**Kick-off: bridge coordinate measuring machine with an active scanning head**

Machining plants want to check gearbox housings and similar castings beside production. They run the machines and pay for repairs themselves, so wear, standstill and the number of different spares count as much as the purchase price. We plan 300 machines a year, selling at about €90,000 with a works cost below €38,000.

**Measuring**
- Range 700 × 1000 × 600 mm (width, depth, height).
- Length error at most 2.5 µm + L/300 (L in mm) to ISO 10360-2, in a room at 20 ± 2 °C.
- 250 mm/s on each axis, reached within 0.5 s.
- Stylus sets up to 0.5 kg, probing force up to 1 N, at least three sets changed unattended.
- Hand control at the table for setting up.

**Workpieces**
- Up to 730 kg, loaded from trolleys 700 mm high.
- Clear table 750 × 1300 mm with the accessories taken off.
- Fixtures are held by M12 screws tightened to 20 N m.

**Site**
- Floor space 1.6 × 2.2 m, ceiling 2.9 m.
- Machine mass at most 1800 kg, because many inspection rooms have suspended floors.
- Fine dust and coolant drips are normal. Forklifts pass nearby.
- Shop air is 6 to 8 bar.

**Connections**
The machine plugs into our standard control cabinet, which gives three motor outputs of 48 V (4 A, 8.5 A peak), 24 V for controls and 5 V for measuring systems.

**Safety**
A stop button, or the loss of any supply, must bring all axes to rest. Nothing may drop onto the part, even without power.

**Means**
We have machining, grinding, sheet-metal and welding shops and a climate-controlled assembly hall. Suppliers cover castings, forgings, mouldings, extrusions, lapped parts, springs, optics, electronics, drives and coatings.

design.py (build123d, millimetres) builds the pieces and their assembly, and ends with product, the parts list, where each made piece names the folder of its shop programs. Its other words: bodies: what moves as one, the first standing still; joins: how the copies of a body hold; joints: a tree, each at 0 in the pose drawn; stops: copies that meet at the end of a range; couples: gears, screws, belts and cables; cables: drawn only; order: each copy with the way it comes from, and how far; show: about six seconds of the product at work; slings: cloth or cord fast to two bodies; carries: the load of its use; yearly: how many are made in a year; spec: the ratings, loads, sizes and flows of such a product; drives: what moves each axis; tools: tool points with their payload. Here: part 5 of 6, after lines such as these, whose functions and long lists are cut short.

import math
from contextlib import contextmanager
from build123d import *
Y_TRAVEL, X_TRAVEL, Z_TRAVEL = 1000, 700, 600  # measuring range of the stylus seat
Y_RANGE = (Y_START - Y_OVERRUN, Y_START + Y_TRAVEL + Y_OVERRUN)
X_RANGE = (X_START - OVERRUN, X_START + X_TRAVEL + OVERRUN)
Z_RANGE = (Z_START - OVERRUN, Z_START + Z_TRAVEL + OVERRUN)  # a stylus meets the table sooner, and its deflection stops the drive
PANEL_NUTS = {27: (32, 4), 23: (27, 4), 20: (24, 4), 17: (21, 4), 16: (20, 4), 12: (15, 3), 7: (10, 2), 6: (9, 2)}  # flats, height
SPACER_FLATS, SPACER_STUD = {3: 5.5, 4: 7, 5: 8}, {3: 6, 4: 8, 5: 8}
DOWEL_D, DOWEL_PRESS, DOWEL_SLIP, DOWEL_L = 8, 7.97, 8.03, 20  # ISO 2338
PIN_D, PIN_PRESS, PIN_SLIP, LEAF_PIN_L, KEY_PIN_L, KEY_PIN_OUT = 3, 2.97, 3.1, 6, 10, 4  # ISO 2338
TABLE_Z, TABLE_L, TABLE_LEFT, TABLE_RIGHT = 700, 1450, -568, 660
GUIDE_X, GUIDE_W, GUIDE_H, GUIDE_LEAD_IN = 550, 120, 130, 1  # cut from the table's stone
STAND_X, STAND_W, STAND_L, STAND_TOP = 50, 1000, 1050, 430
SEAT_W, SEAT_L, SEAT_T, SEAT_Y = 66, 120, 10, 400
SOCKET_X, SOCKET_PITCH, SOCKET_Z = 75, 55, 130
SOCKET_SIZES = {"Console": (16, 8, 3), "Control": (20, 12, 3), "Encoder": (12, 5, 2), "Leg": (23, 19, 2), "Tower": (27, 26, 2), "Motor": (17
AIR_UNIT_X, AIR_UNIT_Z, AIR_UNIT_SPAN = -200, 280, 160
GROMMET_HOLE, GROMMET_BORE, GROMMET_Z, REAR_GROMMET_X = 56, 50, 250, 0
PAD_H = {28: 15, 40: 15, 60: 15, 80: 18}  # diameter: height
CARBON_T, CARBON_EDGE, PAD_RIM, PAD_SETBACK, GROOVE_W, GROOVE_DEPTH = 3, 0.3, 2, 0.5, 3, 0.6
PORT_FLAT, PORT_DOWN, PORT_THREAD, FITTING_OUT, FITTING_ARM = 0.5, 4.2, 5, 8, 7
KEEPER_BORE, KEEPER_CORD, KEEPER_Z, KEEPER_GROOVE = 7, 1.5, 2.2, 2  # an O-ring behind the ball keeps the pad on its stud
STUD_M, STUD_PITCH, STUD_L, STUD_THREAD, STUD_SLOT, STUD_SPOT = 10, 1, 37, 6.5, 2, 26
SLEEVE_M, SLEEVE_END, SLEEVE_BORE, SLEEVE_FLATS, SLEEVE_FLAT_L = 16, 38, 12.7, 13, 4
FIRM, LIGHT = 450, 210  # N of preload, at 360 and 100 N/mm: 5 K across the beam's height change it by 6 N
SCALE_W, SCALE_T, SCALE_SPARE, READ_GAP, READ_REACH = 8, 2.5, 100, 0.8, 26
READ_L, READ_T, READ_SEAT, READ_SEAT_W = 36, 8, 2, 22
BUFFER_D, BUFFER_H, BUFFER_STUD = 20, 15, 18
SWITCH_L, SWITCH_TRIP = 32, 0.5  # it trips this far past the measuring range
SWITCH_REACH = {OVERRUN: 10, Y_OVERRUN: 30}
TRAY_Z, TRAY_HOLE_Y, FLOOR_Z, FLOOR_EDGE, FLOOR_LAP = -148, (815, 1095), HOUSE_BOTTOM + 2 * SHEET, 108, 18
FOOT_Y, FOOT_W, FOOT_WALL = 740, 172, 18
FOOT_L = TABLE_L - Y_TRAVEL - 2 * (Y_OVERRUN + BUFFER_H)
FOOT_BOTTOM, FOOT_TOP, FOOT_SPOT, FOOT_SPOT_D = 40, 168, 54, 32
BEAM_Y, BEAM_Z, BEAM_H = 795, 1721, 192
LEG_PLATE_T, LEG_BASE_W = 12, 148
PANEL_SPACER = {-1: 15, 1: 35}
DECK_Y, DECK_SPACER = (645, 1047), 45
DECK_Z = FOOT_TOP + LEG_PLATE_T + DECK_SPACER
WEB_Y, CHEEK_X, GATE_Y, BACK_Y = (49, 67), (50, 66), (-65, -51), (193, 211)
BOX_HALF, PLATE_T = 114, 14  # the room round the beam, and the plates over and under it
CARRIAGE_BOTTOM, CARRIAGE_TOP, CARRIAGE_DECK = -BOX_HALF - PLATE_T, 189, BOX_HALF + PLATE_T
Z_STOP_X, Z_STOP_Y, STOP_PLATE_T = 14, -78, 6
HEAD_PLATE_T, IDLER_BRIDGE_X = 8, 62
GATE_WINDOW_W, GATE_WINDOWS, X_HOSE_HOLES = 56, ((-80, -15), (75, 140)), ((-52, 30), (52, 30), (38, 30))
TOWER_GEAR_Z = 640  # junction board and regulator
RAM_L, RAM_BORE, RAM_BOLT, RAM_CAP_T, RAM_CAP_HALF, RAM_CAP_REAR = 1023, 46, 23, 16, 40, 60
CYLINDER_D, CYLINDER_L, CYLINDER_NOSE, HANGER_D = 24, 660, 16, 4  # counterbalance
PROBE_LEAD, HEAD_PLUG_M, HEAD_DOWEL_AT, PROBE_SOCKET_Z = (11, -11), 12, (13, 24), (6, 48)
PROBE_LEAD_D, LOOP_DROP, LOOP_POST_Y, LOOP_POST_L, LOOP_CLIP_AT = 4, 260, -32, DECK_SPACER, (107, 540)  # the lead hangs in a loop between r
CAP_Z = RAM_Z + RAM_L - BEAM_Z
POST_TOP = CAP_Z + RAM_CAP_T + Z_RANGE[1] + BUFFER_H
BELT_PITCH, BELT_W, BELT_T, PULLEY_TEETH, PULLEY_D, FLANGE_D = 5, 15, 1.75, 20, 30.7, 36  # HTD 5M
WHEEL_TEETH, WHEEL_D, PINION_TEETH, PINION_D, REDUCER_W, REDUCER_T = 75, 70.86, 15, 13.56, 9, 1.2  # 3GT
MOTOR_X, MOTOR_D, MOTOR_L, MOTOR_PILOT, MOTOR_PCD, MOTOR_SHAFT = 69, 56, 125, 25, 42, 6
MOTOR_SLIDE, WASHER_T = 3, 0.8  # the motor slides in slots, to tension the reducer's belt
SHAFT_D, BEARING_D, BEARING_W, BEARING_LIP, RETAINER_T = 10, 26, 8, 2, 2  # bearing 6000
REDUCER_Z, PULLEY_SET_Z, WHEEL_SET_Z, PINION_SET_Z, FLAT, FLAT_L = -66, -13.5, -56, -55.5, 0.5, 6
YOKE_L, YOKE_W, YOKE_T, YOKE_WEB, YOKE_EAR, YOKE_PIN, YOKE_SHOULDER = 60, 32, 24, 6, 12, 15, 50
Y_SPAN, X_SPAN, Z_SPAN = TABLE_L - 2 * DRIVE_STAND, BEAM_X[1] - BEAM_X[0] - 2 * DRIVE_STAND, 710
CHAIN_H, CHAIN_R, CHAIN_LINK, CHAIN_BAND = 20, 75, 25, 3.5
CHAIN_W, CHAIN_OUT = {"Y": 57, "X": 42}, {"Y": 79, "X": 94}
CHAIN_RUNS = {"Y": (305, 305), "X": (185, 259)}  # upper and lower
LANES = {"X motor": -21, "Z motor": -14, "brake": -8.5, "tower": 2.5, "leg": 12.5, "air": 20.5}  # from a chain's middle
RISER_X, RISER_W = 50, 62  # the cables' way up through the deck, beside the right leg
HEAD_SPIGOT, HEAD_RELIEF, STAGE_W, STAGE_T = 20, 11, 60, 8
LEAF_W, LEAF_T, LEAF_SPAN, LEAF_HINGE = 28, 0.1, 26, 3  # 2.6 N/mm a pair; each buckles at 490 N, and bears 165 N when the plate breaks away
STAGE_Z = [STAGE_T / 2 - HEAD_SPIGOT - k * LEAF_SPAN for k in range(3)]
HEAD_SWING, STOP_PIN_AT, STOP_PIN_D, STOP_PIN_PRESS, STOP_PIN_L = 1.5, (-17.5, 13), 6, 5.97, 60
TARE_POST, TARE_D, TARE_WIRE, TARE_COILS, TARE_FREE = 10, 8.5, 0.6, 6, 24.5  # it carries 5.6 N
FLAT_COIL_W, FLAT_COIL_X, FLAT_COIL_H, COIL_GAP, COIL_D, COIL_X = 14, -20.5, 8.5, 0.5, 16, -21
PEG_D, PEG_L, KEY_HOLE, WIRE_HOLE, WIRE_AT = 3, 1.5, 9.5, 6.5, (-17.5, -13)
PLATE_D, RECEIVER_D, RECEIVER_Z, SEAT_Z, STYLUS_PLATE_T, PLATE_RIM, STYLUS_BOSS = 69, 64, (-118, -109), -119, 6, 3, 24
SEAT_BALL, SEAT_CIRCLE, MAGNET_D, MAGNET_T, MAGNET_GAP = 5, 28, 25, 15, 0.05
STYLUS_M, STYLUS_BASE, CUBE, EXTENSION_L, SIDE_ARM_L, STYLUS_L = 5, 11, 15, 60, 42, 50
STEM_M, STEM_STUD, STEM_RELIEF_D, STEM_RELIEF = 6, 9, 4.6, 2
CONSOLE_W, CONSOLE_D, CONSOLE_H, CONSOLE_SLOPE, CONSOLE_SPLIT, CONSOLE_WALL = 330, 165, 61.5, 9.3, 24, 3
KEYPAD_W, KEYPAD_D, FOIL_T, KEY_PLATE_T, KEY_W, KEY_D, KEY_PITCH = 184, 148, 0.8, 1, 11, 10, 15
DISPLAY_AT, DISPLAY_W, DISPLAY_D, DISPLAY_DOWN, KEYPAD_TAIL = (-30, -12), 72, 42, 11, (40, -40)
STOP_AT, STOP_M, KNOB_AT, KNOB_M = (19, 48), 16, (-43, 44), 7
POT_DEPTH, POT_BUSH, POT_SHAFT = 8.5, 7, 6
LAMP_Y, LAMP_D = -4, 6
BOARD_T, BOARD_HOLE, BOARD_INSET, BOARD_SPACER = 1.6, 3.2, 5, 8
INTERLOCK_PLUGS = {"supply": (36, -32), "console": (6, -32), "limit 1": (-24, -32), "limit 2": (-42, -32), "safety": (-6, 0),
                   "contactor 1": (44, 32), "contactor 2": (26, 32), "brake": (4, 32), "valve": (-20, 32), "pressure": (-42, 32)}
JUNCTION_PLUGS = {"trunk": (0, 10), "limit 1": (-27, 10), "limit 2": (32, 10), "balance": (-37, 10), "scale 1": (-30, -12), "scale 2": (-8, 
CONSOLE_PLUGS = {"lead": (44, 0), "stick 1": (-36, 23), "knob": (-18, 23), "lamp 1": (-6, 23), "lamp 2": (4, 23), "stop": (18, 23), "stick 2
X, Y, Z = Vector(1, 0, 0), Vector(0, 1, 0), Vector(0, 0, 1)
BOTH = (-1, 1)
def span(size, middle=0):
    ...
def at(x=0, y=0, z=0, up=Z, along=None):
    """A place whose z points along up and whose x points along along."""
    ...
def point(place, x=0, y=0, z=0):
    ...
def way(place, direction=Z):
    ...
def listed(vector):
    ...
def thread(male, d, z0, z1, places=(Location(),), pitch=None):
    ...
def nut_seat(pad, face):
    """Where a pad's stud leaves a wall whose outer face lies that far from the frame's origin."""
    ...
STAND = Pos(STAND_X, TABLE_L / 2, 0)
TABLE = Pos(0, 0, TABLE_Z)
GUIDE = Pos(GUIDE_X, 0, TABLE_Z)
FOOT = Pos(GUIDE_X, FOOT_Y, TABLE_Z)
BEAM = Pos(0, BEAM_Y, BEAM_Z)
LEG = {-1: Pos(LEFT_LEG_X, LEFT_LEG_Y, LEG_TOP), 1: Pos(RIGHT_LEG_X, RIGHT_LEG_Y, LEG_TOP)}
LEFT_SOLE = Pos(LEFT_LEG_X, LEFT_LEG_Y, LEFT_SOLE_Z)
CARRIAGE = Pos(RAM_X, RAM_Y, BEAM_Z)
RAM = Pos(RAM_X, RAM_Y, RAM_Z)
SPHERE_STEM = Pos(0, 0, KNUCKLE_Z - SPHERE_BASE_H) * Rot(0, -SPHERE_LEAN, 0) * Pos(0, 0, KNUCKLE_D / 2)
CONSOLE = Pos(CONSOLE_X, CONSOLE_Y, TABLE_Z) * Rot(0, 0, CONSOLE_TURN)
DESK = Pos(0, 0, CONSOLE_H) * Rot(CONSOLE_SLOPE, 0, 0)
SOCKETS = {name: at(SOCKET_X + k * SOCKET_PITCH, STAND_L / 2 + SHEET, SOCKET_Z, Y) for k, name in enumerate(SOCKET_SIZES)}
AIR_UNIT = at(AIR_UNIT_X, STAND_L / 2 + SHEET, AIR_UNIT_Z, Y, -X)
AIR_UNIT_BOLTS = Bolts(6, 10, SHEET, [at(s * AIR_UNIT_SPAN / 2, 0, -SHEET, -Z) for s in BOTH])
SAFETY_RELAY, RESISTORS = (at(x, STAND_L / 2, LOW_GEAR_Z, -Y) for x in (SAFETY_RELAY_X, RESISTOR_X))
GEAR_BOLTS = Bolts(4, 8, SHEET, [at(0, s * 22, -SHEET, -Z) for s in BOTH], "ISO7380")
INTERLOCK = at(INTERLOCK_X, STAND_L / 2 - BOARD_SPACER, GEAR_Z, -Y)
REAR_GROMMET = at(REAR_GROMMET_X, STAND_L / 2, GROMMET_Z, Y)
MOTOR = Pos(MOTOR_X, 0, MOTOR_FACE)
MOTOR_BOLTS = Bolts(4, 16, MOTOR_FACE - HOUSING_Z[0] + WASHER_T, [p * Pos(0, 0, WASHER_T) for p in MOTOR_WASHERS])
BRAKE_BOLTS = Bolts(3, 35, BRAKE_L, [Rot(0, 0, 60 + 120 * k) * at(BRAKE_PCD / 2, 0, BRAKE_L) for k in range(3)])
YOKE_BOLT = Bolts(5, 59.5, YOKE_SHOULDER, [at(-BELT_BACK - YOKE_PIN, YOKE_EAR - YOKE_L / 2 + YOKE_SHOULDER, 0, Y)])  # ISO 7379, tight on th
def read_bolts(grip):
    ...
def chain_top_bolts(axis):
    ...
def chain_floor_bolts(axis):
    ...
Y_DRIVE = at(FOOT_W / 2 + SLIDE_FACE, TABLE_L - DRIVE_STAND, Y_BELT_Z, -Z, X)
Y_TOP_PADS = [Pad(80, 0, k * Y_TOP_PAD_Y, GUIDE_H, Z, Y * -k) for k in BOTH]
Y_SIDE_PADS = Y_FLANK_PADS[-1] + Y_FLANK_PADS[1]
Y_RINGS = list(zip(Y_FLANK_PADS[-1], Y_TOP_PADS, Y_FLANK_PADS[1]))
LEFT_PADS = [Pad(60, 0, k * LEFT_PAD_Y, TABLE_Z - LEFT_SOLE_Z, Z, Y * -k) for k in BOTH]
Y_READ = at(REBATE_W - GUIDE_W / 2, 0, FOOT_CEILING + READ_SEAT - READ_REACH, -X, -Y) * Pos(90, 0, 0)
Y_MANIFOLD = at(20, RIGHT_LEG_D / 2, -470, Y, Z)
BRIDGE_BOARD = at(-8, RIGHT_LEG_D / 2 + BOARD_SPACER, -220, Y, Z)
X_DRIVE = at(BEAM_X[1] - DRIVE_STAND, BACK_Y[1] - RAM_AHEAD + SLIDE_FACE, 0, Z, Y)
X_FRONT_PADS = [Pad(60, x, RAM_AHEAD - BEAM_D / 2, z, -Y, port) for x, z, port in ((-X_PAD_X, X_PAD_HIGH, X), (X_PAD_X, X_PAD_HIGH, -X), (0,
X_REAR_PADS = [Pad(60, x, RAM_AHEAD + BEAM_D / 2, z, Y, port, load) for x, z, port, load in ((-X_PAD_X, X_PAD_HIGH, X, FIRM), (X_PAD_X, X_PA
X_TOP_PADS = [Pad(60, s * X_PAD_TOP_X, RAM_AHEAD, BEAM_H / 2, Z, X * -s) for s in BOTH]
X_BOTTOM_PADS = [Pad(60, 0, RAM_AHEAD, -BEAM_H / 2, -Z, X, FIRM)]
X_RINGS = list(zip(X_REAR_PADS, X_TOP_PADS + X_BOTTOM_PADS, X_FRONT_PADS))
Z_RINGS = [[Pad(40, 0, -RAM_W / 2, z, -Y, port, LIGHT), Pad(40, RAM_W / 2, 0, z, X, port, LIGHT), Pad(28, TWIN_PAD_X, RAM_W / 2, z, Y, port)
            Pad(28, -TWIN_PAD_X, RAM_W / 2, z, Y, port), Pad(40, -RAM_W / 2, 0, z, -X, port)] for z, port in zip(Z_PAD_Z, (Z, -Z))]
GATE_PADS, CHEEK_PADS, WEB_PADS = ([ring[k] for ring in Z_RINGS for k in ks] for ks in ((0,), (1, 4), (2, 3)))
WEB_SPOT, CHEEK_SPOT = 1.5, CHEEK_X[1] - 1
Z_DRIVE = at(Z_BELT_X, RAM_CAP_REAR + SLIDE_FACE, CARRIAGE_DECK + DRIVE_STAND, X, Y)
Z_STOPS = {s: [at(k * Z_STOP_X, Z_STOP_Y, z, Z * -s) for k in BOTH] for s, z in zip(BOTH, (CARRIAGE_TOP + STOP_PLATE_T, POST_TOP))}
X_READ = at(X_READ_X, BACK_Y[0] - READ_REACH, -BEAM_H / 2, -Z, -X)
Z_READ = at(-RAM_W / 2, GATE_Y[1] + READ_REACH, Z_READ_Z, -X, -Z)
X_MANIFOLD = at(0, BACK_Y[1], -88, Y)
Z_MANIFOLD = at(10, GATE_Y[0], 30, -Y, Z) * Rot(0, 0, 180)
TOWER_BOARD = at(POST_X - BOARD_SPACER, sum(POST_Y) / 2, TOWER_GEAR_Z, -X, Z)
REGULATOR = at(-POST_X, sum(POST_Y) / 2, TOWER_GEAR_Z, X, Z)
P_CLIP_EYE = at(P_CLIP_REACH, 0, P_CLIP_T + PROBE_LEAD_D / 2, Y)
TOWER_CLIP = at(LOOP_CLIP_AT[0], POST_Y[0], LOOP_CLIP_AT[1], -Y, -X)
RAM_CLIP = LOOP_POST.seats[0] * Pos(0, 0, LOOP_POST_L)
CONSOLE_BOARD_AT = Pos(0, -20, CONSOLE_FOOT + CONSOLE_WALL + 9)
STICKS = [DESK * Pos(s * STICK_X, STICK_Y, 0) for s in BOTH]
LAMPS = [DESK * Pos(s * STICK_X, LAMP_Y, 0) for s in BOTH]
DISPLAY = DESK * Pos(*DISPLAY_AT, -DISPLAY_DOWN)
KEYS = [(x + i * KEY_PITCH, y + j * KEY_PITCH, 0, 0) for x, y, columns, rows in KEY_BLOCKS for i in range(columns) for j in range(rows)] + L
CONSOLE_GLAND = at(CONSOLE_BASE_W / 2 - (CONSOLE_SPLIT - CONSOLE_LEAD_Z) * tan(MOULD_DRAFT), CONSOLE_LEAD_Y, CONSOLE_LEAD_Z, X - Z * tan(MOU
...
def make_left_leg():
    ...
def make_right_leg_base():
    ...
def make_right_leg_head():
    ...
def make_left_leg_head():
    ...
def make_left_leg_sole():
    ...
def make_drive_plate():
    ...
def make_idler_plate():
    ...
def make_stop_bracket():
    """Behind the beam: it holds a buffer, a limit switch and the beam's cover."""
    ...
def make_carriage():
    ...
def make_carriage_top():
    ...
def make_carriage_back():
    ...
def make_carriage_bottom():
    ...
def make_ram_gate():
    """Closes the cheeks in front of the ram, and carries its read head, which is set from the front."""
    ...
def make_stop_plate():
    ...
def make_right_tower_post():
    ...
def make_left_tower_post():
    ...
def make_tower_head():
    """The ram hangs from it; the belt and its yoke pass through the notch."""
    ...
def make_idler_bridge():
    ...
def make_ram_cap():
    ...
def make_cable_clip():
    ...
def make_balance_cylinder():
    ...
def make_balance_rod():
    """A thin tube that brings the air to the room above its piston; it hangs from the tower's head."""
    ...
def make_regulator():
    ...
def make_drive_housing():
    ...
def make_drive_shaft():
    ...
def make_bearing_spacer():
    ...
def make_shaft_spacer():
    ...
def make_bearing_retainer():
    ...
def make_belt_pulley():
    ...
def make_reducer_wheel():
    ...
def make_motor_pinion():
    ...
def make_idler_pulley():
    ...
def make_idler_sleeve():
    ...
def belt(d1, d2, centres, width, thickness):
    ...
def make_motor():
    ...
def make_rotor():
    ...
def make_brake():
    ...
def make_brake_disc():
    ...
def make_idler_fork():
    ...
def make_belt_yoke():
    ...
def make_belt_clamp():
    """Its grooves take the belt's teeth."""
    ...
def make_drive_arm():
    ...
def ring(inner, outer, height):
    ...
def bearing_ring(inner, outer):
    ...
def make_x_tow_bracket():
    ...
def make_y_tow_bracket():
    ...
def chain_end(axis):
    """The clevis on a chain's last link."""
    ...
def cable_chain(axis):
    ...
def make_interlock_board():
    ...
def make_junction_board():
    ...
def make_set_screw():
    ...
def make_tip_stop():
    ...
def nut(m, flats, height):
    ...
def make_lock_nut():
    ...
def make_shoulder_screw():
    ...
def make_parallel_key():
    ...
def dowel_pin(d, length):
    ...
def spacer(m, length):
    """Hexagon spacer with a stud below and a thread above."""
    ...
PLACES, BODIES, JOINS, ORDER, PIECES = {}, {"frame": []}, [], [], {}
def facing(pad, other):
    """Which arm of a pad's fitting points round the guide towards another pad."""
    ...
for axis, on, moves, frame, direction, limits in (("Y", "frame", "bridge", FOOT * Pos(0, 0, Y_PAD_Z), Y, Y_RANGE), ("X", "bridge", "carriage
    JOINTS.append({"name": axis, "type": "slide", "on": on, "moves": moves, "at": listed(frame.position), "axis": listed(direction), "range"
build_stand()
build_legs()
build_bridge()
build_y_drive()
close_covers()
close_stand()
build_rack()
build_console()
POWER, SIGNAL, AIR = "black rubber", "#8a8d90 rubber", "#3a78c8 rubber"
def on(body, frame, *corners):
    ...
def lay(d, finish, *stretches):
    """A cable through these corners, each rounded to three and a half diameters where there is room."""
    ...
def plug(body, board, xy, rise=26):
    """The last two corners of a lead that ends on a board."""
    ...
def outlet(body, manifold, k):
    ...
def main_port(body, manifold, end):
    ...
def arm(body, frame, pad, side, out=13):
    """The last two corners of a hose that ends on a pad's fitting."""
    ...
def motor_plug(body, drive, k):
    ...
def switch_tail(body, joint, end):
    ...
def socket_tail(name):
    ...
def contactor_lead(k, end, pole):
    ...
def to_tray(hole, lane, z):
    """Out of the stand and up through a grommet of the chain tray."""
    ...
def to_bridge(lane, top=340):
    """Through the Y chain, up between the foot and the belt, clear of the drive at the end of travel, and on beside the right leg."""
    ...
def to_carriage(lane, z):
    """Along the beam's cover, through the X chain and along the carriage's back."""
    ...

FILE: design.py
def lay_cables():
    def interlock(name, rise=70):
        return plug("frame", STAND * INTERLOCK, INTERLOCK_PLUGS[name], rise)

    def leg_board(name, rise=26):
        return plug("bridge", LEG[1] * BRIDGE_BOARD, JUNCTION_PLUGS[name], rise)

    def tower_board(name, rise=26):
        return plug("carriage", CARRIAGE * TOWER_BOARD, JUNCTION_PLUGS[name], rise)

    def tower(*corners):
        return on("carriage", CARRIAGE, *corners)

    # In the stand
    lay(8, POWER, socket_tail("Motor")[:1], on("frame", STAND * SOCKETS["Motor"], (0, 0, -130)), contactor_lead(0, -1, 0)[::-1])
    lay(8, POWER, contactor_lead(0, 1, 0)[:2], contactor_lead(1, 1, 0)[1::-1])
    lay(6, POWER, contactor_lead(1, -1, -2), on("frame", STAND * RESISTORS, (0, 90, 130), (0, 90, 8), (0, 45, 8)))
    lay(6, POWER, socket_tail("Control"), interlock("supply"))
    lay(5, SIGNAL, socket_tail("Console"), interlock("console"))
    lay(6, SIGNAL, on("frame", STAND * SAFETY_RELAY, (0, 40, 85), (0, 40, 110)), interlock("safety", 100))
    for k in range(2):
        lay(4, POWER, contactor_lead(k, 1, 2 - 4 * k), interlock(f"contactor {k + 1}", 60 + 20 * k))
    for name, x, y, k in (("valve", -88, 62, 1), ("pressure", -20, 55, -1)):
        lay(4, POWER, on("frame", STAND * AIR_UNIT, (x, y, 26), (x, 90 - 6 * k, 26)), on("frame", STAND * REAR_GROMMET, (6 * k, 6 * k - 120, 28), (6 * k, 0, 28), (6 * k, 0, -80)), interlock(name))
    # Y drive and limits
    y_drive = GUIDE * Y_DRIVE
    lay(6, POWER, contactor_lead(1, -1, 2), to_tray(1, 14, -30), on("frame", GUIDE, (225, 1150, -30), (225, 1340, 29)), motor_plug("frame", y_drive, 1))
    lay(4, SIGNAL, socket_tail("Encoder"), to_tray(1, 6, -40), on("frame", GUIDE, (215, 1150, -40), (215, 1340, 37)), motor_plug("frame", y_drive, -1))
    for s, lane, end in zip(BOTH, (-6, -14), Y_RANGE):
        y = TABLE_L / 2 + s * (TABLE_L / 2 + 40)
        lay(3, SIGNAL, switch_tail("frame", "Y", end), on("frame", GUIDE, (210, y, -95), (210, TRAY_HOLE_Y[1] + s * 60, TRAY_Z + 8)),
            to_tray(1, lane, TRAY_Z + 14)[::-1], interlock(f"limit {(s + 3) // 2}"))
    # Bridge
    x_drive = BEAM * X_DRIVE
    lay(6, POWER, contactor_lead(1, -1, 1), to_bridge(LANES["X motor"]), on("bridge", BEAM, (600, 115, -290), (508, 197, -150), (508, 197, 20)), motor_plug("bridge", x_drive, 1))
    lay(8, SIGNAL, socket_tail("Leg"), to_bridge(LANES["leg"], 315), on("bridge", FOOT, (RISER_X, 195, 420)), leg_board("trunk", 44))
    lay(4, SIGNAL, leg_board("encoder")[::-1], on("bridge", BEAM, (506, 189, -150), (506, 189, 20)), motor_plug("bridge", x_drive, -1))
    lay(3, SIGNAL, on("bridge", FOOT * Y_READ, (-READ_L / 2, 8, 7)), on("bridge", FOOT, (-57, FOOT_L / 2 + 6, 134), (-57, FOOT_L / 2 + 6, 175), (-30, 200, 205), (-30, 200, 300)), leg_board("scale 1"))
    lay(3, SIGNAL, switch_tail("bridge", "X", X_RANGE[1]), on("bridge", BEAM, (515, 72, -85), (518, 118, -85), (518, 118, -200)), leg_board("limit 2"))
    lay(3, SIGNAL, switch_tail("bridge", "X", X_RANGE[0]), on("bridge", BEAM, (-515, 72, -50), (-492, 112, -85), (-492, 112, -116), (525, 112, -116), (525, 112, -200)), leg_board("limit 1"))
    # Carriage and ram
    z_drive = CARRIAGE * Z_DRIVE
    lay(6, POWER, contactor_lead(1, -1, 0), to_bridge(LANES["Z motor"]), to_carriage(LANES["Z motor"], 210), motor_plug("carriage", z_drive, 1))
    lay(3, POWER, interlock("brake")[::-1], to_bridge(LANES["brake"]), to_carriage(LANES["brake"], 225), tower((48, 195, 225)), on("carriage", z_drive * MOTOR, (0, 57, MOTOR_L + 15), (0, MOTOR_D / 2, MOTOR_L + 15)))
    lay(10, SIGNAL, socket_tail("Tower"), to_bridge(LANES["tower"]), to_carriage(LANES["tower"], 255), tower((46, 104, 440)), tower_board("trunk", 42))
    lay(4, SIGNAL, tower_board("encoder")[::-1], tower((60, 100, 420)), motor_plug("carriage", z_drive, -1))
    lay(3, SIGNAL, on("carriage", CARRIAGE * X_READ, (-READ_L / 2, 12, 7)), tower((106, 179, -103), (106, 222, -103), (106, 222, 90), (92, 222, 130), (92, 222, 250), (75, 125, 420)), tower_board("scale 1"))
    lay(3, SIGNAL, on("carriage", CARRIAGE * Z_READ, (-READ_L / 2, 12, 7)), tower((-37, -37, 201), (-60, -37, 201), (-60, 140, 300), (70, 140, 300), (70, 120, 420)), tower_board("scale 2"))
    lay(3, SIGNAL, switch_tail("carriage", "Z", Z_RANGE[0]), tower((14, Z_STOP_Y, 138), (76, Z_STOP_Y, 138), (76, 36, 138), (76, 36, 200), (78, 110, 300), (78, 110, 420)), tower_board("limit 1"))
    lay(3, SIGNAL, switch_tail("carriage", "Z", Z_RANGE[1]), tower((60, -35, POST_TOP + 35), (72, 140, POST_TOP + 35), (72, 140, 720)), tower_board("limit 2"))
    lay(3, SIGNAL, on("carriage", CARRIAGE * REGULATOR, (0, -18, 18), (0, -54, 18)), tower((62, 142, TOWER_GEAR_Z - 37)), tower_board("balance"))
    moving, fixed = (listed((clip * P_CLIP_EYE).position)[:2] for clip in (RAM_CLIP, TOWER_CLIP))
    lay(PROBE_LEAD_D, SIGNAL, on("ram", RAM, (0, 0, PROBE_SOCKET_Z[1]), (0, 0, 100), (*PROBE_LEAD, 200), (*PROBE_LEAD, RAM_L + 13), (58, PROBE_LEAD[1], RAM_L + 13), (58, PROBE_LEAD[1], RAM_L + 45),
                                 (*moving, RAM_L + 45), (*moving, RAM_L - LOOP_DROP)),
        tower((*fixed, CAP_Z - LOOP_DROP), (*fixed, TOWER_GEAR_Z + 65), (62, fixed[1], TOWER_GEAR_Z + 65)), tower_board("probe"))
    (x, y), over, under = WIRE_AT, STAGE_Z[2] + 12, STAGE_Z[2] - STAGE_T / 2
    for core in span(1.2):  # the head's own leads, in pairs: to each coil with its sensor, and to the holding magnet
        for z, lane in zip(STAGE_Z, (core, core + 2.5)):
            lay(1, SIGNAL, on("ram", RAM, (-2, lane, -8), (-2, lane, z - 9), (FLAT_COIL_X + FLAT_COIL_W / 2, lane, z - 9)))
        lay(1, SIGNAL, on("ram", RAM * Pos(core, 0, 0), (0, -2, -8), (0, -2, over), (x, y + 1, over), (x, y + 1, under - 8), (COIL_X - 4, y, under - 8), (COIL_X, -COIL_D / 2, under - 1.2)))
        lay(1, SIGNAL, on("ram", RAM * Pos(0, core, 0), (2.5, -3, -8), (2.5, -3, over), (x + 1, y - 1, over), (x + 1, y - 1, RECEIVER_Z[1] + 3), (-9.5, -8.1, RECEIVER_Z[1] + 3)))
    # Console
    board = CONSOLE * CONSOLE_BOARD_AT
    lay(6, "#e3b418 rubber", on("frame", board, (CONSOLE_PLUGS["lead"][0], CONSOLE_PLUGS["lead"][1], BOARD_T + 4)), on("frame", CONSOLE * CONSOLE_GLAND, (0, 0, -50), (0, 0, 22)),
        on("frame", TABLE, (375, 44, 52), (374, 8, 52), (373, -24, 36), (372, -52, 10), (372, -86, -50), (372, -100, -200), (420, 60, -697), (640, 160, -697), (640, 1400, -697), (STAND_X + SOCKET_X, 1400, -697)),
        on("frame", STAND * SOCKETS["Console"], (0, 0, 80), (0, 0, 6)))
    for name, place in (("stick 1", STICKS[0] * Pos(0, 0, -26)), ("stick 2", STICKS[1] * Pos(0, 0, -26)), ("stop", DESK * Pos(*STOP_AT, FOIL_T + KEY_PLATE_T - 30)),
                        ("knob", DESK * Pos(*KNOB_AT, -CONSOLE_WALL - POT_DEPTH)), ("display", DISPLAY * Pos(0, 0, -BOARD_T)), ("keypad", DESK * Pos(*KEYPAD_TAIL))):
        lay(2, SIGNAL, on("frame", CONSOLE * place, (0, 0, 0), (0, 0, -10)), plug("frame", board, CONSOLE_PLUGS[name], 15))
    for k, lamp in enumerate(LAMPS):
        x, y = CONSOLE_PLUGS[f"lamp {k + 1}"]
        for core in BOTH:
            lay(1.2, POWER, on("frame", CONSOLE * lamp, (0, core, -14), (0, core, -24)), plug("frame", board, (x + core, y), 15))


def lay_hoses():
    y_manifold, x_manifold, z_manifold, regulator = LEG[1] * Y_MANIFOLD, CARRIAGE * X_MANIFOLD, CARRIAGE * Z_MANIFOLD, CARRIAGE * REGULATOR
    lay(6, AIR, on("frame", STAND * AIR_UNIT, (-AIR_UNIT_SPAN / 2 - 30, 0, 28), (-AIR_UNIT_SPAN / 2 - 60, 0, 28)), on("frame", STAND * REAR_GROMMET, (0, 8, 30), (0, 8, -140)),
        to_bridge(LANES["air"], 260), on("bridge", FOOT, (RISER_X, 149, 260), (10, 149, 260)), main_port("bridge", y_manifold, -1)[:1])
    lay(6, AIR, main_port("bridge", y_manifold, 1), on("bridge", BEAM, (580, 190, -300)), to_carriage(LANES["leg"], X_MANIFOLD.position.Z + 3), main_port("carriage", x_manifold, 1)[:1])
    lay(6, AIR, main_port("carriage", x_manifold, -1), on("carriage", CARRIAGE, (-70, 220, 250), (-80, 98, 440)), on("carriage", regulator, (-60, -10, 18), (-18, -10, 18)))
    lay(6, AIR, on("carriage", regulator, (-18, 10, 18), (-60, 10, 18)), on("carriage", CARRIAGE, (-80, -66, 260), (-80, -72, 95)), main_port("carriage", z_manifold, -1)[::-1])
    lay(4, AIR, on("carriage", regulator, (18, 0, 18), (70, 0, 18)), on("carriage", CARRIAGE, (-72, 0, POST_TOP - 60), (-72, 0, POST_TOP + 50), (0, 0, POST_TOP + 50), (0, 0, POST_TOP + 32)))
    for a, b in (pair for ring in X_RINGS + Z_RINGS for pair in zip(ring, ring[1:])):
        reach = (point(b.port, z=FITTING_OUT) - point(a.port, z=FITTING_OUT)).dot(way(a.port, X))
        corners = arm("carriage", CARRIAGE, a, facing(a, b), abs(reach) - FITTING_ARM)[::-1]
        side_by_side = way(a.place).dot(way(b.place)) > 0.5
        lay(3, AIR, corners[:1] if side_by_side else corners, arm("carriage", CARRIAGE, b, facing(b, a))[1:])
    for k, (inner, top, outer) in enumerate(Y_RINGS):
        feed, y, outside = arm("bridge", FOOT, inner, -facing(inner, top)), 176 + 8 * k, -FOOT_W / 2 - 10
        under = feed[0][1] - FOOT.position
        lay(3, AIR, outlet("bridge", y_manifold, k),
            on("bridge", FOOT, (-20, y, DECK_Z + 30), (-20, y, FOOT_TOP + 10), (outside, y, FOOT_TOP + 10), (outside, y, 25), (outside, under.Y, 25), (under.X, under.Y, 25)), feed)
        for pad in (inner, outer):
            lay(3, AIR, arm("bridge", FOOT, pad, facing(pad, top), 30)[::-1], arm("bridge", FOOT, top, facing(top, pad), GUIDE_W / 2 - 3))
    front, rear = LEFT_PADS
    lay(3, AIR, outlet("bridge", y_manifold, 3), on("bridge", BEAM, (535, 150, -480), (535, 150, -200), (535, 124, -160), (535, 124, -116), (-566, 124, -116), (-566, 124, -300), (-566, 84, -700)),
        arm("bridge", LEFT_SOLE, rear, -1, 28))
    lay(3, AIR, arm("bridge", LEFT_SOLE, rear, 1)[::-1], arm("bridge", LEFT_SOLE, front, -1))
    for k, ring, (x, z) in zip((0, 3, 2), X_RINGS, X_HOSE_HOLES):
        feed = arm("carriage", CARRIAGE, ring[0], -facing(*ring[:2]), abs(ring[0].place.position.Z - z) - FITTING_ARM)
        lay(3, AIR, outlet("carriage", x_manifold, k), on("carriage", CARRIAGE, (x, BACK_Y[1] + 6, -45), (x, BACK_Y[1] + 10, z)), feed)
    for k, ring in zip((3, 0), Z_RINGS):
        feed = arm("carriage", CARRIAGE, ring[0], -facing(*ring[:2]))
        lay(3, AIR, outlet("carriage", z_manifold, k), on("carriage", CARRIAGE, (-20, GATE_Y[0] - 7, feed[0][1].Z - BEAM_Z)), feed)


lay_cables()
lay_hoses()


# ================================================================ Pieces
def made(material, finish, *names, **words):
    for name in names:
        PIECES[name] = {"folder": name.lower().replace(" ", "_"), "material": material, "finish": finish, **words}


def bought(name, sold_as, material, finish, grams, threads=None, **words):
    PIECES[name] = {"bought": sold_as, "material": material, "finish": finish, "grams": grams, **({"threads": threads} if threads else {}), **words}


def tapped(*groups):
    return [t for bolts in groups for t in bolts.threads()]


def stud_threads(pads, face, wall):
    return [t for pad in pads for t in thread(False, pad.m, 0, -wall, [nut_seat(pad, face)], STUD_PITCH)]


DARK, WHITE, PALE = "#3d444b paint", "#e4e4e0 paint", "#cfd0cd paint"
STEEL, COVER_STEEL, ALLOY, EXTRUDED = "mild steel S235", "steel DC01", "aluminium 6061-T6", "aluminium 6063-T6"
made(STEEL, DARK, "Stand seat", threads=thread(False, 16, 0, SEAT_T))
made(STEEL, "zinc steel", "Stop plate", threads=thread(False, 8, 0, -STOP_PLATE_T, Z_STOPS[-1][1:], 1))
made(STEEL, DARK, "Stand rail", "Stand crossbar", "Stand leg", "Stand sole", "Right leg", "Right leg base", "Right leg head", "Left leg", "Left leg head")
made(STEEL, DARK, "Left leg sole", threads=stud_threads(LEFT_PADS, LEG_PLATE_T, LEG_PLATE_T))
made(STEEL, "zinc steel", "Stop bracket", "Idler bridge", "X tow bracket", "Y tow bracket", "Console chassis")
made(COVER_STEEL, "zinc steel", "Chain tray", "Bearing retainer")
made(COVER_STEEL, DARK, "Front skirt", "Rear skirt", "Left skirt", "Right skirt", "Inner cover", "Housing floor", "Bellows rail", "Front end", "Rear end", "Left leg cover", "Right leg cover", "Beam cover")
made(COVER_STEEL, WHITE, "Outer cover", "Left leg panel", "Right leg panel", "Inner deck", "Outer deck")
made(COVER_STEEL, "#767d80 paint", "Bellows wall")
made("ABS", PALE, "Tower front", "Tower rear", "Housing nose")
made("ABS", DARK, "Left leg cap", "Right leg cap")
made("aluminium A356", "aluminium", "Foot", threads=stud_threads(Y_TOP_PADS, FOOT_TOP, FOOT_WALL) + stud_threads(Y_SIDE_PADS, FOOT_SPOT, 10))
made("aluminium A356", "aluminium", "Carriage", threads=stud_threads(WEB_PADS, WEB_Y[1], 18) + stud_threads(X_FRONT_PADS, WEB_Y[0] + WEB_SPOT, 16) + stud_threads(CHEEK_PADS, CHEEK_SPOT, 15))
made(ALLOY, "aluminium", "Carriage top", threads=stud_threads(X_TOP_PADS, CARRIAGE_DECK, PLATE_T))
made(ALLOY, "aluminium", "Carriage back", threads=stud_threads(X_REAR_PADS, BACK_Y[1], 18))
made(ALLOY, "aluminium", "Carriage bottom", threads=stud_threads(X_BOTTOM_PADS, -CARRIAGE_BOTTOM, PLATE_T))
made(ALLOY, "aluminium", "Ram gate", threads=stud_threads(GATE_PADS, -GATE_Y[0], PLATE_T))
made(ALLOY, "aluminium", "Bulkhead", "Drive plate", "Idler plate", "Tower head", "Ram cap", "Drive housing", "Bearing spacer", "Idler fork", "Belt yoke", "Belt clamp", "Drive arm",
     "Pad 28", "Pad 40", "Pad 60", "Pad 80", "X stage", "Y stage", "Z link", "Receiver")
made(ALLOY, "#55575a paint", "Head flange", threads=thread(False, HEAD_PLUG_M, 0, -HEAD_SPIGOT, pitch=1))
made(EXTRUDED, "#55575a paint", "Head housing")
made(EXTRUDED, "aluminium", "Left tower post", "Right tower post", "Rack foot", "Rack post", "Rack rail")
made("aluminium 5052-H32", "#2e2f35 paint", "Key plate", "Tower floor")
made("stainless steel 303", "stainless steel", "Table insert", "Drive shaft", "Shaft spacer")
made("stainless steel 420", "stainless steel", "Ball stud", threads=thread(True, STUD_M, STUD_THREAD, STUD_L, pitch=STUD_PITCH))
made("stainless steel 420", "stainless steel", "Preload plunger")
made("stainless steel 303", "stainless steel", "Preload sleeve", threads=thread(True, SLEEVE_M, STUD_THREAD, SLEEVE_END, pitch=STUD_PITCH))
made("stainless spring steel 301", "stainless steel", "Leaf spring", flexible=True)
made("stainless steel 304", "stainless steel", "Leaf stiffener", "Leaf clamp")
made("spring steel", "steel", "Tare spring")
made("free-cutting steel 11SMnPb30", "blackened steel", "Sphere base")
made("free-cutting steel 11SMnPb30", "blackened steel", "Sphere post", threads=thread(False, STEM_M, 0, -STEM_STUD - 2, [SPHERE_STEM]))
made("free-cutting steel 11SMnPb30", "blackened steel", "Sphere stem", threads=thread(True, STEM_M, -STEM_STUD, -STEM_RELIEF))
made(ALLOY, "#1e1f22 paint", "Stylus socket")
made(COVER_STEEL, "#1e1f22 paint", "Socket lip")
made("ABS", "#d6d8dc plastic", "Console top", "Console base")
made("FR4", "green", "Interlock board", "Junction board", "Console board")

bought("Table", "lapped gabbro plate 1228 x 1450 x 210 with dovetail guideway, DIN 876 grade 00", "granite", "#3a3c3d matt", 1155000, tapped(*TABLE_BOLTS))
bought("Beam", "lapped hollow alumina guide beam 1140 x 192 x 90 with bonded inserts", "ceramic", "#e6e6e4 ceramic", 34000, tapped(*BEAM_INSERTS))
bought("Ram", "lapped hollow alumina guide 1023 x 60 x 60 with bonded inserts", "ceramic", "#e6e6e4 ceramic", 7400, tapped(*RAM_INSERTS))
for d, grams in zip(PAD_H, (2, 5, 13, 24)):
    bought(f"Carbon face {d}", f"porous graphite disc {d - 2 * PAD_RIM} x {CARBON_T}, with 0.1 of stock for lapping", "graphite", "#242424 matt", grams)
bought(f"Disc springs {FIRM}", "stack of 8 disc springs DIN 2093 A 12.5 in series, 8 long when free", "spring steel", "blackened steel", 4)
bought(f"Disc springs {LIGHT}", "stack of 10 disc springs DIN 2093 B 12.5 in series, 8.5 long when free", "spring steel", "blackened steel", 3.6)
bought("Sleeve nut", "thin lock nut M16 x 1, 20 across flats", "steel", "zinc steel", 4.5, thread(False, SLEEVE_M, 0, PANEL_NUTS[SLEEVE_M][1], pitch=STUD_PITCH))
for axis, travel, centres in (("Y", Y_TRAVEL, Y_SPAN), ("X", X_TRAVEL, X_SPAN), ("Z", Z_TRAVEL, Z_SPAN)):
    bought(f"{axis} scale", f"glass-ceramic linear scale {travel + SCALE_SPARE} mm in a floating self-adhesive carrier", "glass", "#8a7a4a metal", round(travel / 18))
    length = 2 * centres + PULLEY_TEETH * BELT_PITCH
    bought(f"{axis} belt", f"timing belt HTD 5M, 15 wide, steel cord, endless, {length} long", "rubber", "black rubber", round(length * 0.06), flexible=True)
bought("Reducer belt", "timing belt 3GT, 9 wide, endless, 285 long", "rubber", "black rubber", 7, flexible=True)
SERVO = "DC servo motor 48 V 150 W, 0.48 N m, 3000 rpm, 4 A, with 1000-line encoder and rear shaft"
bought("Servo motor", SERVO, "steel", "black paint", 1150, tapped(MOTOR_BOLTS, BRAKE_BOLTS.moved(Pos(0, 0, MOTOR_L))))
bought("Servo rotor", SERVO, "steel", "steel", 450)
bought("Brake", "power-off motor holding brake 1 N m, 24 V 9 W, D-bore", STEEL, "zinc steel", 305)
bought("Brake disc", "power-off motor holding brake 1 N m, 24 V 9 W, D-bore", "aluminium", "black", 25)

bought("Belt pulley", "toothed pulley 20-5M-15 with one set screw, 10 H7 with keyway", "aluminium", "aluminium", 35, thread(False, 4, 5, 10, [at(z=PULLEY_SET_Z, up=Y)]))
bought("Reducer wheel", "timing pulley 3GT, 75 teeth, 9 mm belt, bore 10 with keyway", "aluminium", "aluminium", 82, thread(False, 4, 5, 10, [at(z=WHEEL_SET_Z, up=Y)]))
bought("Motor pinion", "timing pulley 3GT, 15 teeth, 9 mm belt, bore 6", "steel", "blackened steel", 22, thread(False, 4, 3, 8, [at(z=PINION_SET_Z, up=Y)]))
bought("Idler pulley", "toothed idler HTD 5M, 20 teeth, on two ball bearings, bore 8", "aluminium", "aluminium", 30)
bought("Idler sleeve", "toothed idler HTD 5M, 20 teeth, on two ball bearings, bore 8", "steel", "steel", 20)
bought("Coupling spring", "polyurethane spring element 14 x 6 x 14, 80 Shore A", "rubber", "#c9772a rubber", 2)
bought("Shoulder screw", "shoulder screw ISO 7379 6 x 50, M5", "steel", "blackened steel", 15, thread(True, YOKE_BOLT.m, -YOKE_BOLT.grip, -YOKE_BOLT.length))
bought("Parallel key", "parallel key DIN6885 A 3 x 3 x 16, steel C45", "steel C45", "bright steel", 1.08)
bought("Buffer", "polyurethane buffer 20 x 15, 85 Shore A, stud M6 x 18", "rubber", "#c9772a rubber", 12, thread(True, 6, 0, -BUFFER_STUD))
for name, reach in zip(("Limit switch", "Y limit switch"), SWITCH_REACH.values()):
    bought(name, f"optical proximity sensor M8 x 1, 24 V, fixed range {reach} mm, normally closed", "brass", "nickel", 12, thread(True, 8, 0, -SWITCH_L, pitch=1))
bought("Read head", "optical linear encoder read head 5 V, 0.2 um", "aluminium", "black paint", 18, tapped(read_bolts(FOOT_WALL - READ_SEAT)))
CYLINDER = "low-friction balancing air cylinder 20 x 625, fed through its hollow rod, 100 N at 3.3 bar"
bought("Balance cylinder", CYLINDER, "aluminium", "aluminium", 280, thread(True, CYLINDER_NOSE, 0, RAM_CAP_T + 10, pitch=1.5))
bought("Balance rod", CYLINDER, "stainless steel 304", "chrome", 70, thread(True, 6, HEAD_PLATE_T, 32))
bought("Balance regulator", "precision air regulator 0.1 to 4 bar, relieving, with through supply and a pressure switch on its outlet", "aluminium", "#b8bcc0 paint", 140)
bought("Manifold", "push-in air manifold, 6 mm through, four self-closing 3 mm outlets", "aluminium", "#2d5fa8 paint", 40)
bought("Blanking plug", "blanking plug for a 6 mm push-in air fitting, 10 bar", "PA6", "black plastic", 1)
bought("Pad tee", "miniature push-in swivel tee M5, 3 mm tube", "brass", "nickel", 4, thread(True, 5, 0, -4))
bought("Pad elbow", "miniature push-in swivel elbow M5, 3 mm tube", "brass", "nickel", 4, thread(True, 5, 0, -4))
bought("Air unit", "air service unit 8 bar: shut-off, two filters, regulator, gauge, 24 V solenoid valve, pressure switch", "aluminium", "#b8bcc0 paint", 1500, tapped(AIR_UNIT_BOLTS))
bought("Contactor", "mini contactor, 4 NO + 4 NC positively guided contacts, 10 A at 48 V DC, coil 24 V DC 3 W", "PA6", "#8d9094 plastic", 220, tapped(GEAR_BOLTS))
bought("Safety relay", "two-channel safety relay 24 V 2 W, monitored reset, cross-fault detection, instant and 0.3 s off-delayed contacts", "PA6", "#e6c81e plastic", 300, tapped(GEAR_BOLTS))
bought("Braking resistor", "braking resistor in an aluminium case, 3 x 0.33 ohm", "aluminium", "aluminium", 130, tapped(GEAR_BOLTS))
for name, (m, poles, amperes) in SOCKET_SIZES.items():
    bought(f"{name} socket", f"keyed circular panel socket M{m} x 1, {poles} poles, {amperes} A", "brass", "nickel", round(m * m / 13), thread(True, m, 0, -16, pitch=1))
    bought(f"{name} socket nut", f"panel nut M{m} x 1", "brass", "nickel", round(m * m / 66), thread(False, m, 0, PANEL_NUTS[m][1], pitch=1))
for name, m, pitch, grams in (("Stop nut", STOP_M, 1, 4), ("Potentiometer nut", KNOB_M, 0.75, 1), ("Lamp nut", LAMP_D, 0.5, 0.7), ("Cylinder nut", CYLINDER_NOSE, 1.5, 4)):
    bought(name, f"panel nut M{m} x {pitch}", "brass", "nickel", grams, thread(False, m, 0, PANEL_NUTS[m][1], pitch=pitch))
for m, length in ((3, BOARD_SPACER), (3, TARE_POST), (4, PANEL_SPACER[-1]), (4, PANEL_SPACER[1]), (5, DECK_SPACER)):
    bought(f"Spacer M{m}x{length}", f"hexagon standoff male-female M{m} x {length}", "steel", "zinc steel", round(m * length / 13), thread(True, m, 0, -SPACER_STUD[m]) + thread(False, m, length, length - 2 * m))
bought("Grommet", f"rubber grommet {GROMMET_HOLE} / {GROMMET_BORE}", "rubber", "black rubber", 8)
bought("Cable clip", "nylon P-clip for 4 mm cable, 10 wide, M5 eye", "PA6", "black plastic", 0.4)
bought("Cord bush", "strain relief bush for 6 mm cord, hole 12", "rubber", "black rubber", 1)
for axis, runs in CHAIN_RUNS.items():
    links = round((sum(runs) + math.pi * CHAIN_R) / CHAIN_LINK)
    carrier = f"cable carrier {CHAIN_W[axis]} x {CHAIN_H}, R{CHAIN_R}, {links} links with dividers and strain-relief end brackets"
    bought(f"{axis} cable chain", carrier, "PA6", "black plastic", round(links * CHAIN_W[axis] / 7), tapped(chain_floor_bolts(axis)))
    bought(f"{axis} chain end", carrier, "PA6", "black plastic", 18, tapped(chain_top_bolts(axis)))
bought("Front bellows", "pleated way cover 218 wide, coated fabric, to 1450 long", "fabric", "#141414 fabric", 330)
bought("Rear bellows", "pleated way cover 218 wide, coated fabric, 25 pleats 28 deep, 106 to 1200 long", "fabric", "#141414 fabric", 275)
bought("Levelling foot", "machine levelling foot 110, M20, 20 kN", "steel", "zinc steel", 1400, thread(True, 20, 32, 95))
bought("Isolator", "steel-laminated elastomer machine mount 90 x 50, M16 stud, 20 kN, 6 kN/mm", "rubber", "black rubber", 1000, thread(True, 16, 0, -14))
bought("Head plug", "keyed panel plug M12 x 1, 12 poles, front mounting, with flying leads", "brass", "nickel", 14, thread(True, HEAD_PLUG_M, 0, -8, pitch=1) + thread(True, HEAD_PLUG_M, 3, 14, pitch=1))
bought("Probe socket", "keyed cable socket M12 x 1, 12 poles, moulded on its lead", "brass", "nickel", 16, thread(False, HEAD_PLUG_M, PROBE_SOCKET_Z[0], 14, pitch=1))
bought("Flat coil", "flat voice coil 2 N, acting sideways, with displacement sensor", "copper", "copper", 9)
bought("Flat magnet", "magnet yoke for a flat voice coil 2 N", "steel", "nickel", 13)
bought("Force coil", "voice coil 3 N with displacement sensor", "copper", "copper", 7)
bought("Coil magnet", "magnet pot for a voice coil 3 N", "steel", "nickel", 45)
bought("Holding magnet", "permanent holding magnet with release coil 25 x 15, 100 N, 24 V 5 W", "steel", "nickel", 48)
bought("Stylus plate", "keyed stylus change plate 69 mm, M5, hardened to 54 HRC, with lapped V-seats", "stainless steel 420", "#2a2b2d metal", 154, thread(False, STYLUS_M, -STYLUS_PLATE_T - STYLUS_BOSS, 8 - STYLUS_PLATE_T - STYLUS_BOSS))
STYLUS_STUD = thread(True, STYLUS_M, 0, -4)
bought("Stylus extension", "stylus extension M5, 11 x 60", "aluminium", "#8c8a86 metal", 15, STYLUS_STUD + thread(False, STYLUS_M, EXTENSION_L, EXTENSION_L - 7))
bought("Side extension", "stylus extension M5, 8 x 42", "aluminium", "#8c8a86 metal", 6, STYLUS_STUD + thread(False, STYLUS_M, SIDE_ARM_L, SIDE_ARM_L - 7))
bought("Knuckle extension", "stylus extension M5, 8 x 42, with a knuckle", "aluminium", "#8c8a86 metal", 8, STYLUS_STUD + thread(False, STYLUS_M, SIDE_ARM_L, SIDE_ARM_L - 7))
bought("Stylus cube", "five-way stylus cube M5, 15 mm", "titanium grade 2", "#2a2b2d metal", 13, STYLUS_STUD + thread(False, STYLUS_M, 0, -4.8, CUBE_FACES))
bought("Fine stylus", "stylus M5, ruby ball 3, 50 long", "steel", "#6f6d6a metal", 5, STYLUS_STUD)
bought("Short stylus", "stylus M5, ruby ball 8, carbide stem 6, 63.5 long", "steel", "#3a3a3a metal", 25, STYLUS_STUD)
bought("Reference sphere", "ceramic reference sphere 30 mm", "ceramic", "#f1ead8 ceramic", 53)
bought("Slot nut", "T-slot nut with guide rib for profile, slot 8, M6", "steel", "zinc steel", 11, thread(False, 6, 4, -6.5))
bought("End cap 40", "profile end cap 40 x 40 with ribbed peg", "PA6", "black plastic", 5)
bought("End cap 80", "profile end cap 80 x 40 with ribbed pegs", "PA6", "black plastic", 11)
for name, standard in {"Bearing inner ring": "BEARING 6000", "Bearing outer ring": "BEARING 6000", "Stud nut": "ISO4035 M10x1", "Switch nut": "ISO4035 M8x1", "Nut M5": "ISO4032 M5", "Nut M6": "ISO4032 M6",
                       "Nut M16": "ISO4032 M16", "Nut M20": "ISO4032 M20", "Tip stop": "ISO4017 M16x60", "Dowel": "ISO2338 8x20", "Cap screw M12x30": "ISO4762 M12x30", "Set screw": "ISO4026 M4x5", "Seat ball": "BALL 5",
                       "Nut M3": "ISO4032 M3", "Lock nut M6": "ISO7040 M6", "Stop pin": "ISO2338 6x60", "Console foot": "FOOT 10x3", "Pad keeper": "ORING 7x1.5", "Plunger clip": "DIN6799 5",
                       "Leaf pin": "ISO2338 3x6", "Key pin": "ISO2338 3x10", "Washer M4": "ISO7089 M4"}.items():
    PIECES[name] = {"bought": standard}
bought("Keypad", f"membrane keypad, {len(KEYS)} keys, self-adhesive", "PET", "#e8e8ee plastic", 40)
bought("Display", "graphic LCD module 128 x 64, 5 V, serial", "glass", "#d9d8f6 plastic", 45)
bought("Joystick", "two-axis Hall joystick 5 V, spring-centred, 1.5 N", "PA6", "black plastic", 60)
bought("Joystick handle", "two-axis Hall joystick 5 V, spring-centred, 1.5 N", "PA6", "black plastic", 10)
bought("Stick lamp", "panel LED indicator 6 mm, green, 2 V 10 mA, black bezel", "brass", "black paint", 3, thread(True, LAMP_D, 0, -14, pitch=0.5))
bought("Stop switch", "emergency stop switch 16 mm, 2 NC, 24 V 3 A, latching", "PA6", "#e6d21e plastic", 15, thread(True, STOP_M, 0, -14, pitch=1))
bought("Stop button", "emergency stop switch 16 mm, 2 NC, 24 V 3 A, latching", "PA6", "#d8323a plastic", 7)
bought("Speed potentiometer", "panel potentiometer 10 k, 16 mm, with leads, 6 mm D shaft", "steel", "zinc steel", 8, thread(True, KNOB_M, 0, POT_BUSH, pitch=0.75))
bought("Potentiometer shaft", "panel potentiometer 10 k, 16 mm, with leads, 6 mm D shaft", "aluminium", "aluminium", 1.6)
bought("Speed knob", "push-on control knob 18 mm for a 6 mm D shaft", "ABS", "black plastic", 3)


def copies(piece, part):
    return [place * part for place in PLACES[piece]]


if __name__ == "__main__":
    assembly = Compound(children=[
        *copies("Stand rail", make_stand_rail()),  # Stand rail
        *copies("Stand crossbar", make_stand_crossbar()),  # Stand crossbar
        *copies("Stand leg", make_stand_leg()),  # Stand leg
        *copies("Stand sole", make_stand_sole()),  # Stand sole
        *copies("Stand seat", make_stand_seat()),  # Stand seat
        *copies("Levelling foot", make_levelling_foot()),  # Levelling foot
        *copies("Nut M20", nut(20, 30, 18)),  # Nut M20
        *copies("Isolator", make_isolator()),  # Isolator
        *copies("Tip stop", make_tip_stop()),  # Tip stop
        *copies("Nut M16", nut(16, 24, 14.8)),  # Nut M16
        *copies("Table", make_table()),  # Table
        *copies("Table insert", make_table_insert()),  # Table insert
        *copies("Y scale", glass_scale(Y_TRAVEL)),  # Y scale
        *copies("Foot", make_foot()),  # Foot
        *copies("Read head", make_read_head()),  # Read head
        *copies("Ball stud", make_ball_stud()),  # Ball stud
        *copies("Stud nut", nut(STUD_M, 16, 5)),  # Stud nut
        *copies("Preload plunger", make_preload_plunger()),  # Preload plunger
        *copies("Preload sleeve", make_preload_sleeve()),  # Preload sleeve
        *copies("Disc springs 450", spring_stack()),  # Disc springs 450
        *copies("Disc springs 210", spring_stack()),  # Disc springs 210
        *copies("Plunger clip", make_plunger_clip()),  # Plunger clip
        *copies("Sleeve nut", nut(SLEEVE_M, *PANEL_NUTS[SLEEVE_M])),  # Sleeve nut
        *copies("Pad keeper", Torus((KEEPER_BORE + KEEPER_CORD) / 2, KEEPER_CORD / 2)),  # Pad keeper
        *copies("Pad 80", make_pad_80()),  # Pad 80
        *copies("Carbon face 80", carbon_face(80)),  # Carbon face 80
        *copies("Pad tee", pad_fitting(2)),  # Pad tee
        *copies("Pad 60", make_pad_60()),  # Pad 60
        *copies("Carbon face 60", carbon_face(60)),  # Carbon face 60
        *copies("Pad elbow", pad_fitting(1)),  # Pad elbow
        *copies("Drive arm", make_drive_arm()),  # Drive arm
        *copies("X tow bracket", make_x_tow_bracket()),  # X tow bracket
        *copies("Y tow bracket", make_y_tow_bracket()),  # Y tow bracket
        *copies("Dowel", dowel_pin(DOWEL_D, DOWEL_L)),  # Dowel
        *copies("Right leg", make_right_leg()),  # Right leg
        *copies("Right leg base", make_right_leg_base()),  # Right leg base
        *copies("Right leg head", make_right_leg_head()),  # Right leg head
        *copies("Spacer M5x45", spacer(5, 45)),  # Spacer M5x45
        *copies("Inner deck", make_inner_deck()),  # Inner deck
        *copies("Outer deck", make_outer_deck()),  # Outer deck
        *copies("Manifold", make_manifold()),  # Manifold
        *copies("Blanking plug", make_blanking_plug()),  # Blanking plug
        *copies("Cable clip", make_cable_clip()),  # Cable clip
        *copies("Spacer M3x8", spacer(3, 8)),  # Spacer M3x8
        *copies("Junction board", make_junction_board()),  # Junction board
        *copies("Beam", make_beam()),  # Beam
        *copies("X scale", glass_scale(X_TRAVEL)),  # X scale
        *copies("Carriage", make_carriage()),  # Carriage
        *copies("Pad 28", make_pad_28()),  # Pad 28
        *copies("Carbon face 28", carbon_face(28)),  # Carbon face 28
        *copies("Pad 40", make_pad_40()),  # Pad 40
        *copies("Carbon face 40", carbon_face(40)),  # Carbon face 40
        *copies("Carriage top", make_carriage_top()),  # Carriage top
        *copies("Right tower post", make_right_tower_post()),  # Right tower post
        *copies("Left tower post", make_left_tower_post()),  # Left tower post
        *copies("Carriage back", make_carriage_back()),  # Carriage back
        *copies("Drive housing", make_drive_housing()),  # Drive housing
        *copies("Bearing outer ring", bearing_ring(15.7, BEARING_D)),  # Bearing outer ring
        *copies("Bearing inner ring", bearing_ring(SHAFT_D, 15.1)),  # Bearing inner ring
        *copies("Bearing spacer", make_bearing_spacer()),  # Bearing spacer
        *copies("Shaft spacer", make_shaft_spacer()),  # Shaft spacer
        *copies("Washer M4", ring(4.3, 9, WASHER_T)),  # Washer M4
        *copies("Bearing retainer", make_bearing_retainer()),  # Bearing retainer
        *copies("Drive shaft", make_drive_shaft()),  # Drive shaft
        *copies("Parallel key", make_parallel_key()),  # Parallel key
        *copies("Reducer wheel", make_reducer_wheel()),  # Reducer wheel
        *copies("Belt pulley", make_belt_pulley()),  # Belt pulley
        *copies("Set screw", make_set_screw()),  # Set screw
        *copies("Servo motor", make_motor()),  # Servo motor
        *copies("Servo rotor", make_rotor()),  # Servo rotor
        *copies("Motor pinion", make_motor_pinion()),  # Motor pinion
        *copies("Reducer belt", belt(WHEEL_D, PINION_D, MOTOR_X, REDUCER_W, REDUCER_T)),  # Reducer belt
        *copies("Brake", make_brake()),  # Brake
        *copies("Brake disc", make_brake_disc()),  # Brake disc
        *copies("Carriage bottom", make_carriage_bottom()),  # Carriage bottom
        *copies("Ram gate", make_ram_gate()),  # Ram gate
        *copies("Stop plate", make_stop_plate()),  # Stop plate
        *copies("Buffer", make_buffer()),  # Buffer
        *copies("Limit switch", make_limit_switch()),  # Limit switch
        *copies("Y limit switch", make_limit_switch()),  # Y limit switch
        *copies("Switch nut", nut(8, 13, 4)),  # Switch nut
        *copies("Balance regulator", make_regulator()),  # Balance regulator
        *copies("Left leg", make_left_leg()),  # Left leg
        *copies("Left leg sole", make_left_leg_sole()),  # Left leg sole
        *copies("Left leg head", make_left_leg_head()),  # Left leg head
        *copies("Ram", make_ram()),  # Ram
        *copies("Z scale", glass_scale(Z_TRAVEL)),  # Z scale
        *copies("Ram cap", make_ram_cap()),  # Ram cap
        *copies("Balance cylinder", make_balance_cylinder()),  # Balance cylinder
        *copies("Balance rod", make_balance_rod()),  # Balance rod
        *copies("Cylinder nut", nut(CYLINDER_NOSE, *PANEL_NUTS[CYLINDER_NOSE])),  # Cylinder nut
        *copies("Tower head", make_tower_head()),  # Tower head
        *copies("Coupling spring", ring(6, 14, YOKE_EAR)),  # Coupling spring
        *copies("Nut M6", nut(6, 10, 5.2)),  # Nut M6
        *copies("Lock nut M6", make_lock_nut()),  # Lock nut M6
        *copies("Idler bridge", make_idler_bridge()),  # Idler bridge
        *copies("Nut M5", nut(5, 8, 4.7)),  # Nut M5
        *copies("Idler fork", make_idler_fork()),  # Idler fork
        *copies("Idler sleeve", make_idler_sleeve()),  # Idler sleeve
        *copies("Idler pulley", make_idler_pulley()),  # Idler pulley
        *copies("Belt yoke", make_belt_yoke()),  # Belt yoke
        *copies("Shoulder screw", make_shoulder_screw()),  # Shoulder screw
        *copies("Z belt", belt(PULLEY_D, PULLEY_D, Z_SPAN, BELT_W, BELT_T)),  # Z belt
        *copies("Belt clamp", make_belt_clamp()),  # Belt clamp
        *copies("Stop bracket", make_stop_bracket()),  # Stop bracket
        *copies("Idler plate", make_idler_plate()),  # Idler plate
        *copies("Drive plate", make_drive_plate()),  # Drive plate
        *copies("X belt", belt(PULLEY_D, PULLEY_D, X_SPAN, BELT_W, BELT_T)),  # X belt
        *copies("Chain tray", make_chain_tray()),  # Chain tray
        *copies("Bulkhead", make_bulkhead()),  # Bulkhead
        *copies("Y belt", belt(PULLEY_D, PULLEY_D, Y_SPAN, BELT_W, BELT_T)),  # Y belt
        *copies("Tower floor", make_tower_floor()),  # Tower floor
        *copies("Beam cover", make_beam_cover()),  # Beam cover
        *copies("X chain end", chain_end("X")),  # X chain end
        *copies("Y chain end", chain_end("Y")),  # Y chain end
        *copies("X cable chain", cable_chain("X")),  # X cable chain
        *copies("Y cable chain", cable_chain("Y")),  # Y cable chain
        *copies("Tower front", make_tower_front()),  # Tower front
        *copies("Tower rear", make_tower_rear()),  # Tower rear
        *copies("Spacer M4x15", spacer(4, 15)),  # Spacer M4x15
        *copies("Left leg cover", make_left_leg_cover()),  # Left leg cover
        *copies("Left leg cap", make_left_leg_cap()),  # Left leg cap
        *copies("Left leg panel", make_left_leg_panel()),  # Left leg panel
        *copies("Spacer M4x35", spacer(4, 35)),  # Spacer M4x35
        *copies("Right leg cover", make_right_leg_cover()),  # Right leg cover
        *copies("Right leg cap", make_right_leg_cap()),  # Right leg cap
        *copies("Right leg panel", make_right_leg_panel()),  # Right leg panel
        *copies("Bellows rail", make_bellows_rail()),  # Bellows rail
        *copies("Bellows wall", make_bellows_wall()),  # Bellows wall
        *copies("Housing floor", make_housing_floor()),  # Housing floor
        *copies("Outer cover", make_outer_cover()),  # Outer cover
        *copies("Inner cover", make_inner_cover()),  # Inner cover
        *copies("Front end", make_front_end()),  # Front end
        *copies("Front bellows", make_front_bellows()),  # Front bellows
        *copies("Rear end", make_rear_end()),  # Rear end
        *copies("Rear bellows", make_rear_bellows()),  # Rear bellows
        *copies("Housing nose", make_housing_nose()),  # Housing nose
        *copies("Head flange", make_head_flange()),  # Head flange
        *copies("Head plug", make_head_plug()),  # Head plug
        *copies("Probe socket", make_probe_socket()),  # Probe socket
        *copies("Stop pin", dowel_pin(STOP_PIN_D, STOP_PIN_L)),  # Stop pin
        *copies("Flat coil", flat_coil_half(-FLAT_COIL_H)),  # Flat coil
        *copies("Flat magnet", flat_coil_half(LEAF_SPAN - STAGE_T - FLAT_COIL_H - COIL_GAP)),  # Flat magnet
        *copies("X stage", make_x_stage()),  # X stage
        *copies("Leaf spring", make_leaf_spring()),  # Leaf spring
        *copies("Leaf stiffener", make_leaf_stiffener()),  # Leaf stiffener
        *copies("Leaf clamp", make_leaf_clamp()),  # Leaf clamp
        *copies("Leaf pin", dowel_pin(PIN_D, LEAF_PIN_L)),  # Leaf pin
        *copies("Key pin", dowel_pin(PIN_D, KEY_PIN_L)),  # Key pin
        *copies("Y stage", make_y_stage()),  # Y stage
        *copies("Z link", make_z_link()),  # Z link
        *copies("Spacer M3x10", spacer(3, 10)),  # Spacer M3x10
        *copies("Nut M3", nut(3, 5.5, 2.4)),  # Nut M3
        *copies("Tare spring", make_tare_spring()),  # Tare spring
        *copies("Force coil", make_force_coil()),  # Force coil
        *copies("Coil magnet", make_coil_magnet()),  # Coil magnet
        *copies("Receiver", make_receiver()),  # Receiver
        *copies("Holding magnet", disc(MAGNET_D, 0, MAGNET_T)),  # Holding magnet
        *copies("Seat ball", Sphere(SEAT_BALL / 2)),  # Seat ball
        *copies("Head housing", make_head_housing()),  # Head housing
        *copies("Stylus plate", make_stylus_plate()),  # Stylus plate
        *copies("Stylus extension", stylus_extension(STYLUS_BASE, EXTENSION_L)),  # Stylus extension
        *copies("Stylus cube", make_stylus_cube()),  # Stylus cube
        *copies("Side extension", stylus_extension(8, SIDE_ARM_L)),  # Side extension
        *copies("Knuckle extension", make_knuckle_extension()),  # Knuckle extension
        *copies("Fine stylus", stylus(STYLUS_L, 2, 3, 8)),  # Fine stylus
        *copies("Right skirt", make_right_skirt()),  # Right skirt
        *copies("Left skirt", make_left_skirt()),  # Left skirt
        *copies("Grommet", make_grommet()),  # Grommet
        *copies("Front skirt", make_front_skirt()),  # Front skirt
        *copies("Rear skirt", make_rear_skirt()),  # Rear skirt
        *copies("Console socket", panel_socket("Console")),  # Console socket
        *copies("Console socket nut", socket_nut("Console")),  # Console socket nut
        *copies("Control socket", panel_socket("Control")),  # Control socket
        *copies("Control socket nut", socket_nut("Control")),  # Control socket nut
        *copies("Encoder socket", panel_socket("Encoder")),  # Encoder socket
        *copies("Encoder socket nut", socket_nut("Encoder")),  # Encoder socket nut
        *copies("Leg socket", panel_socket("Leg")),  # Leg socket
        *copies("Leg socket nut", socket_nut("Leg")),  # Leg socket nut
        *copies("Tower socket", panel_socket("Tower")),  # Tower socket
        *copies("Tower socket nut", socket_nut("Tower")),  # Tower socket nut
        *copies("Motor socket", panel_socket("Motor")),  # Motor socket
        *copies("Motor socket nut", socket_nut("Motor")),  # Motor socket nut
        *copies("Air unit", make_air_unit()),  # Air unit
        *copies("Contactor", make_contactor()),  # Contactor
        *copies("Safety relay", make_safety_relay()),  # Safety relay
        *copies("Braking resistor", make_braking_resistor()),  # Braking resistor
        *copies("Interlock board", make_interlock_board()),  # Interlock board
        *copies("Rack foot", make_rack_foot()),  # Rack foot
        *copies("Rack post", make_rack_post()),  # Rack post
        *copies("End cap 40", end_cap(1)),  # End cap 40
        *copies("End cap 80", end_cap(2)),  # End cap 80
        *copies("Rack rail", make_rack_rail()),  # Rack rail
        *copies("Slot nut", make_slot_nut()),  # Slot nut
        *copies("Stylus socket", make_stylus_socket()),  # Stylus socket
        *copies("Socket lip", make_socket_lip()),  # Socket lip
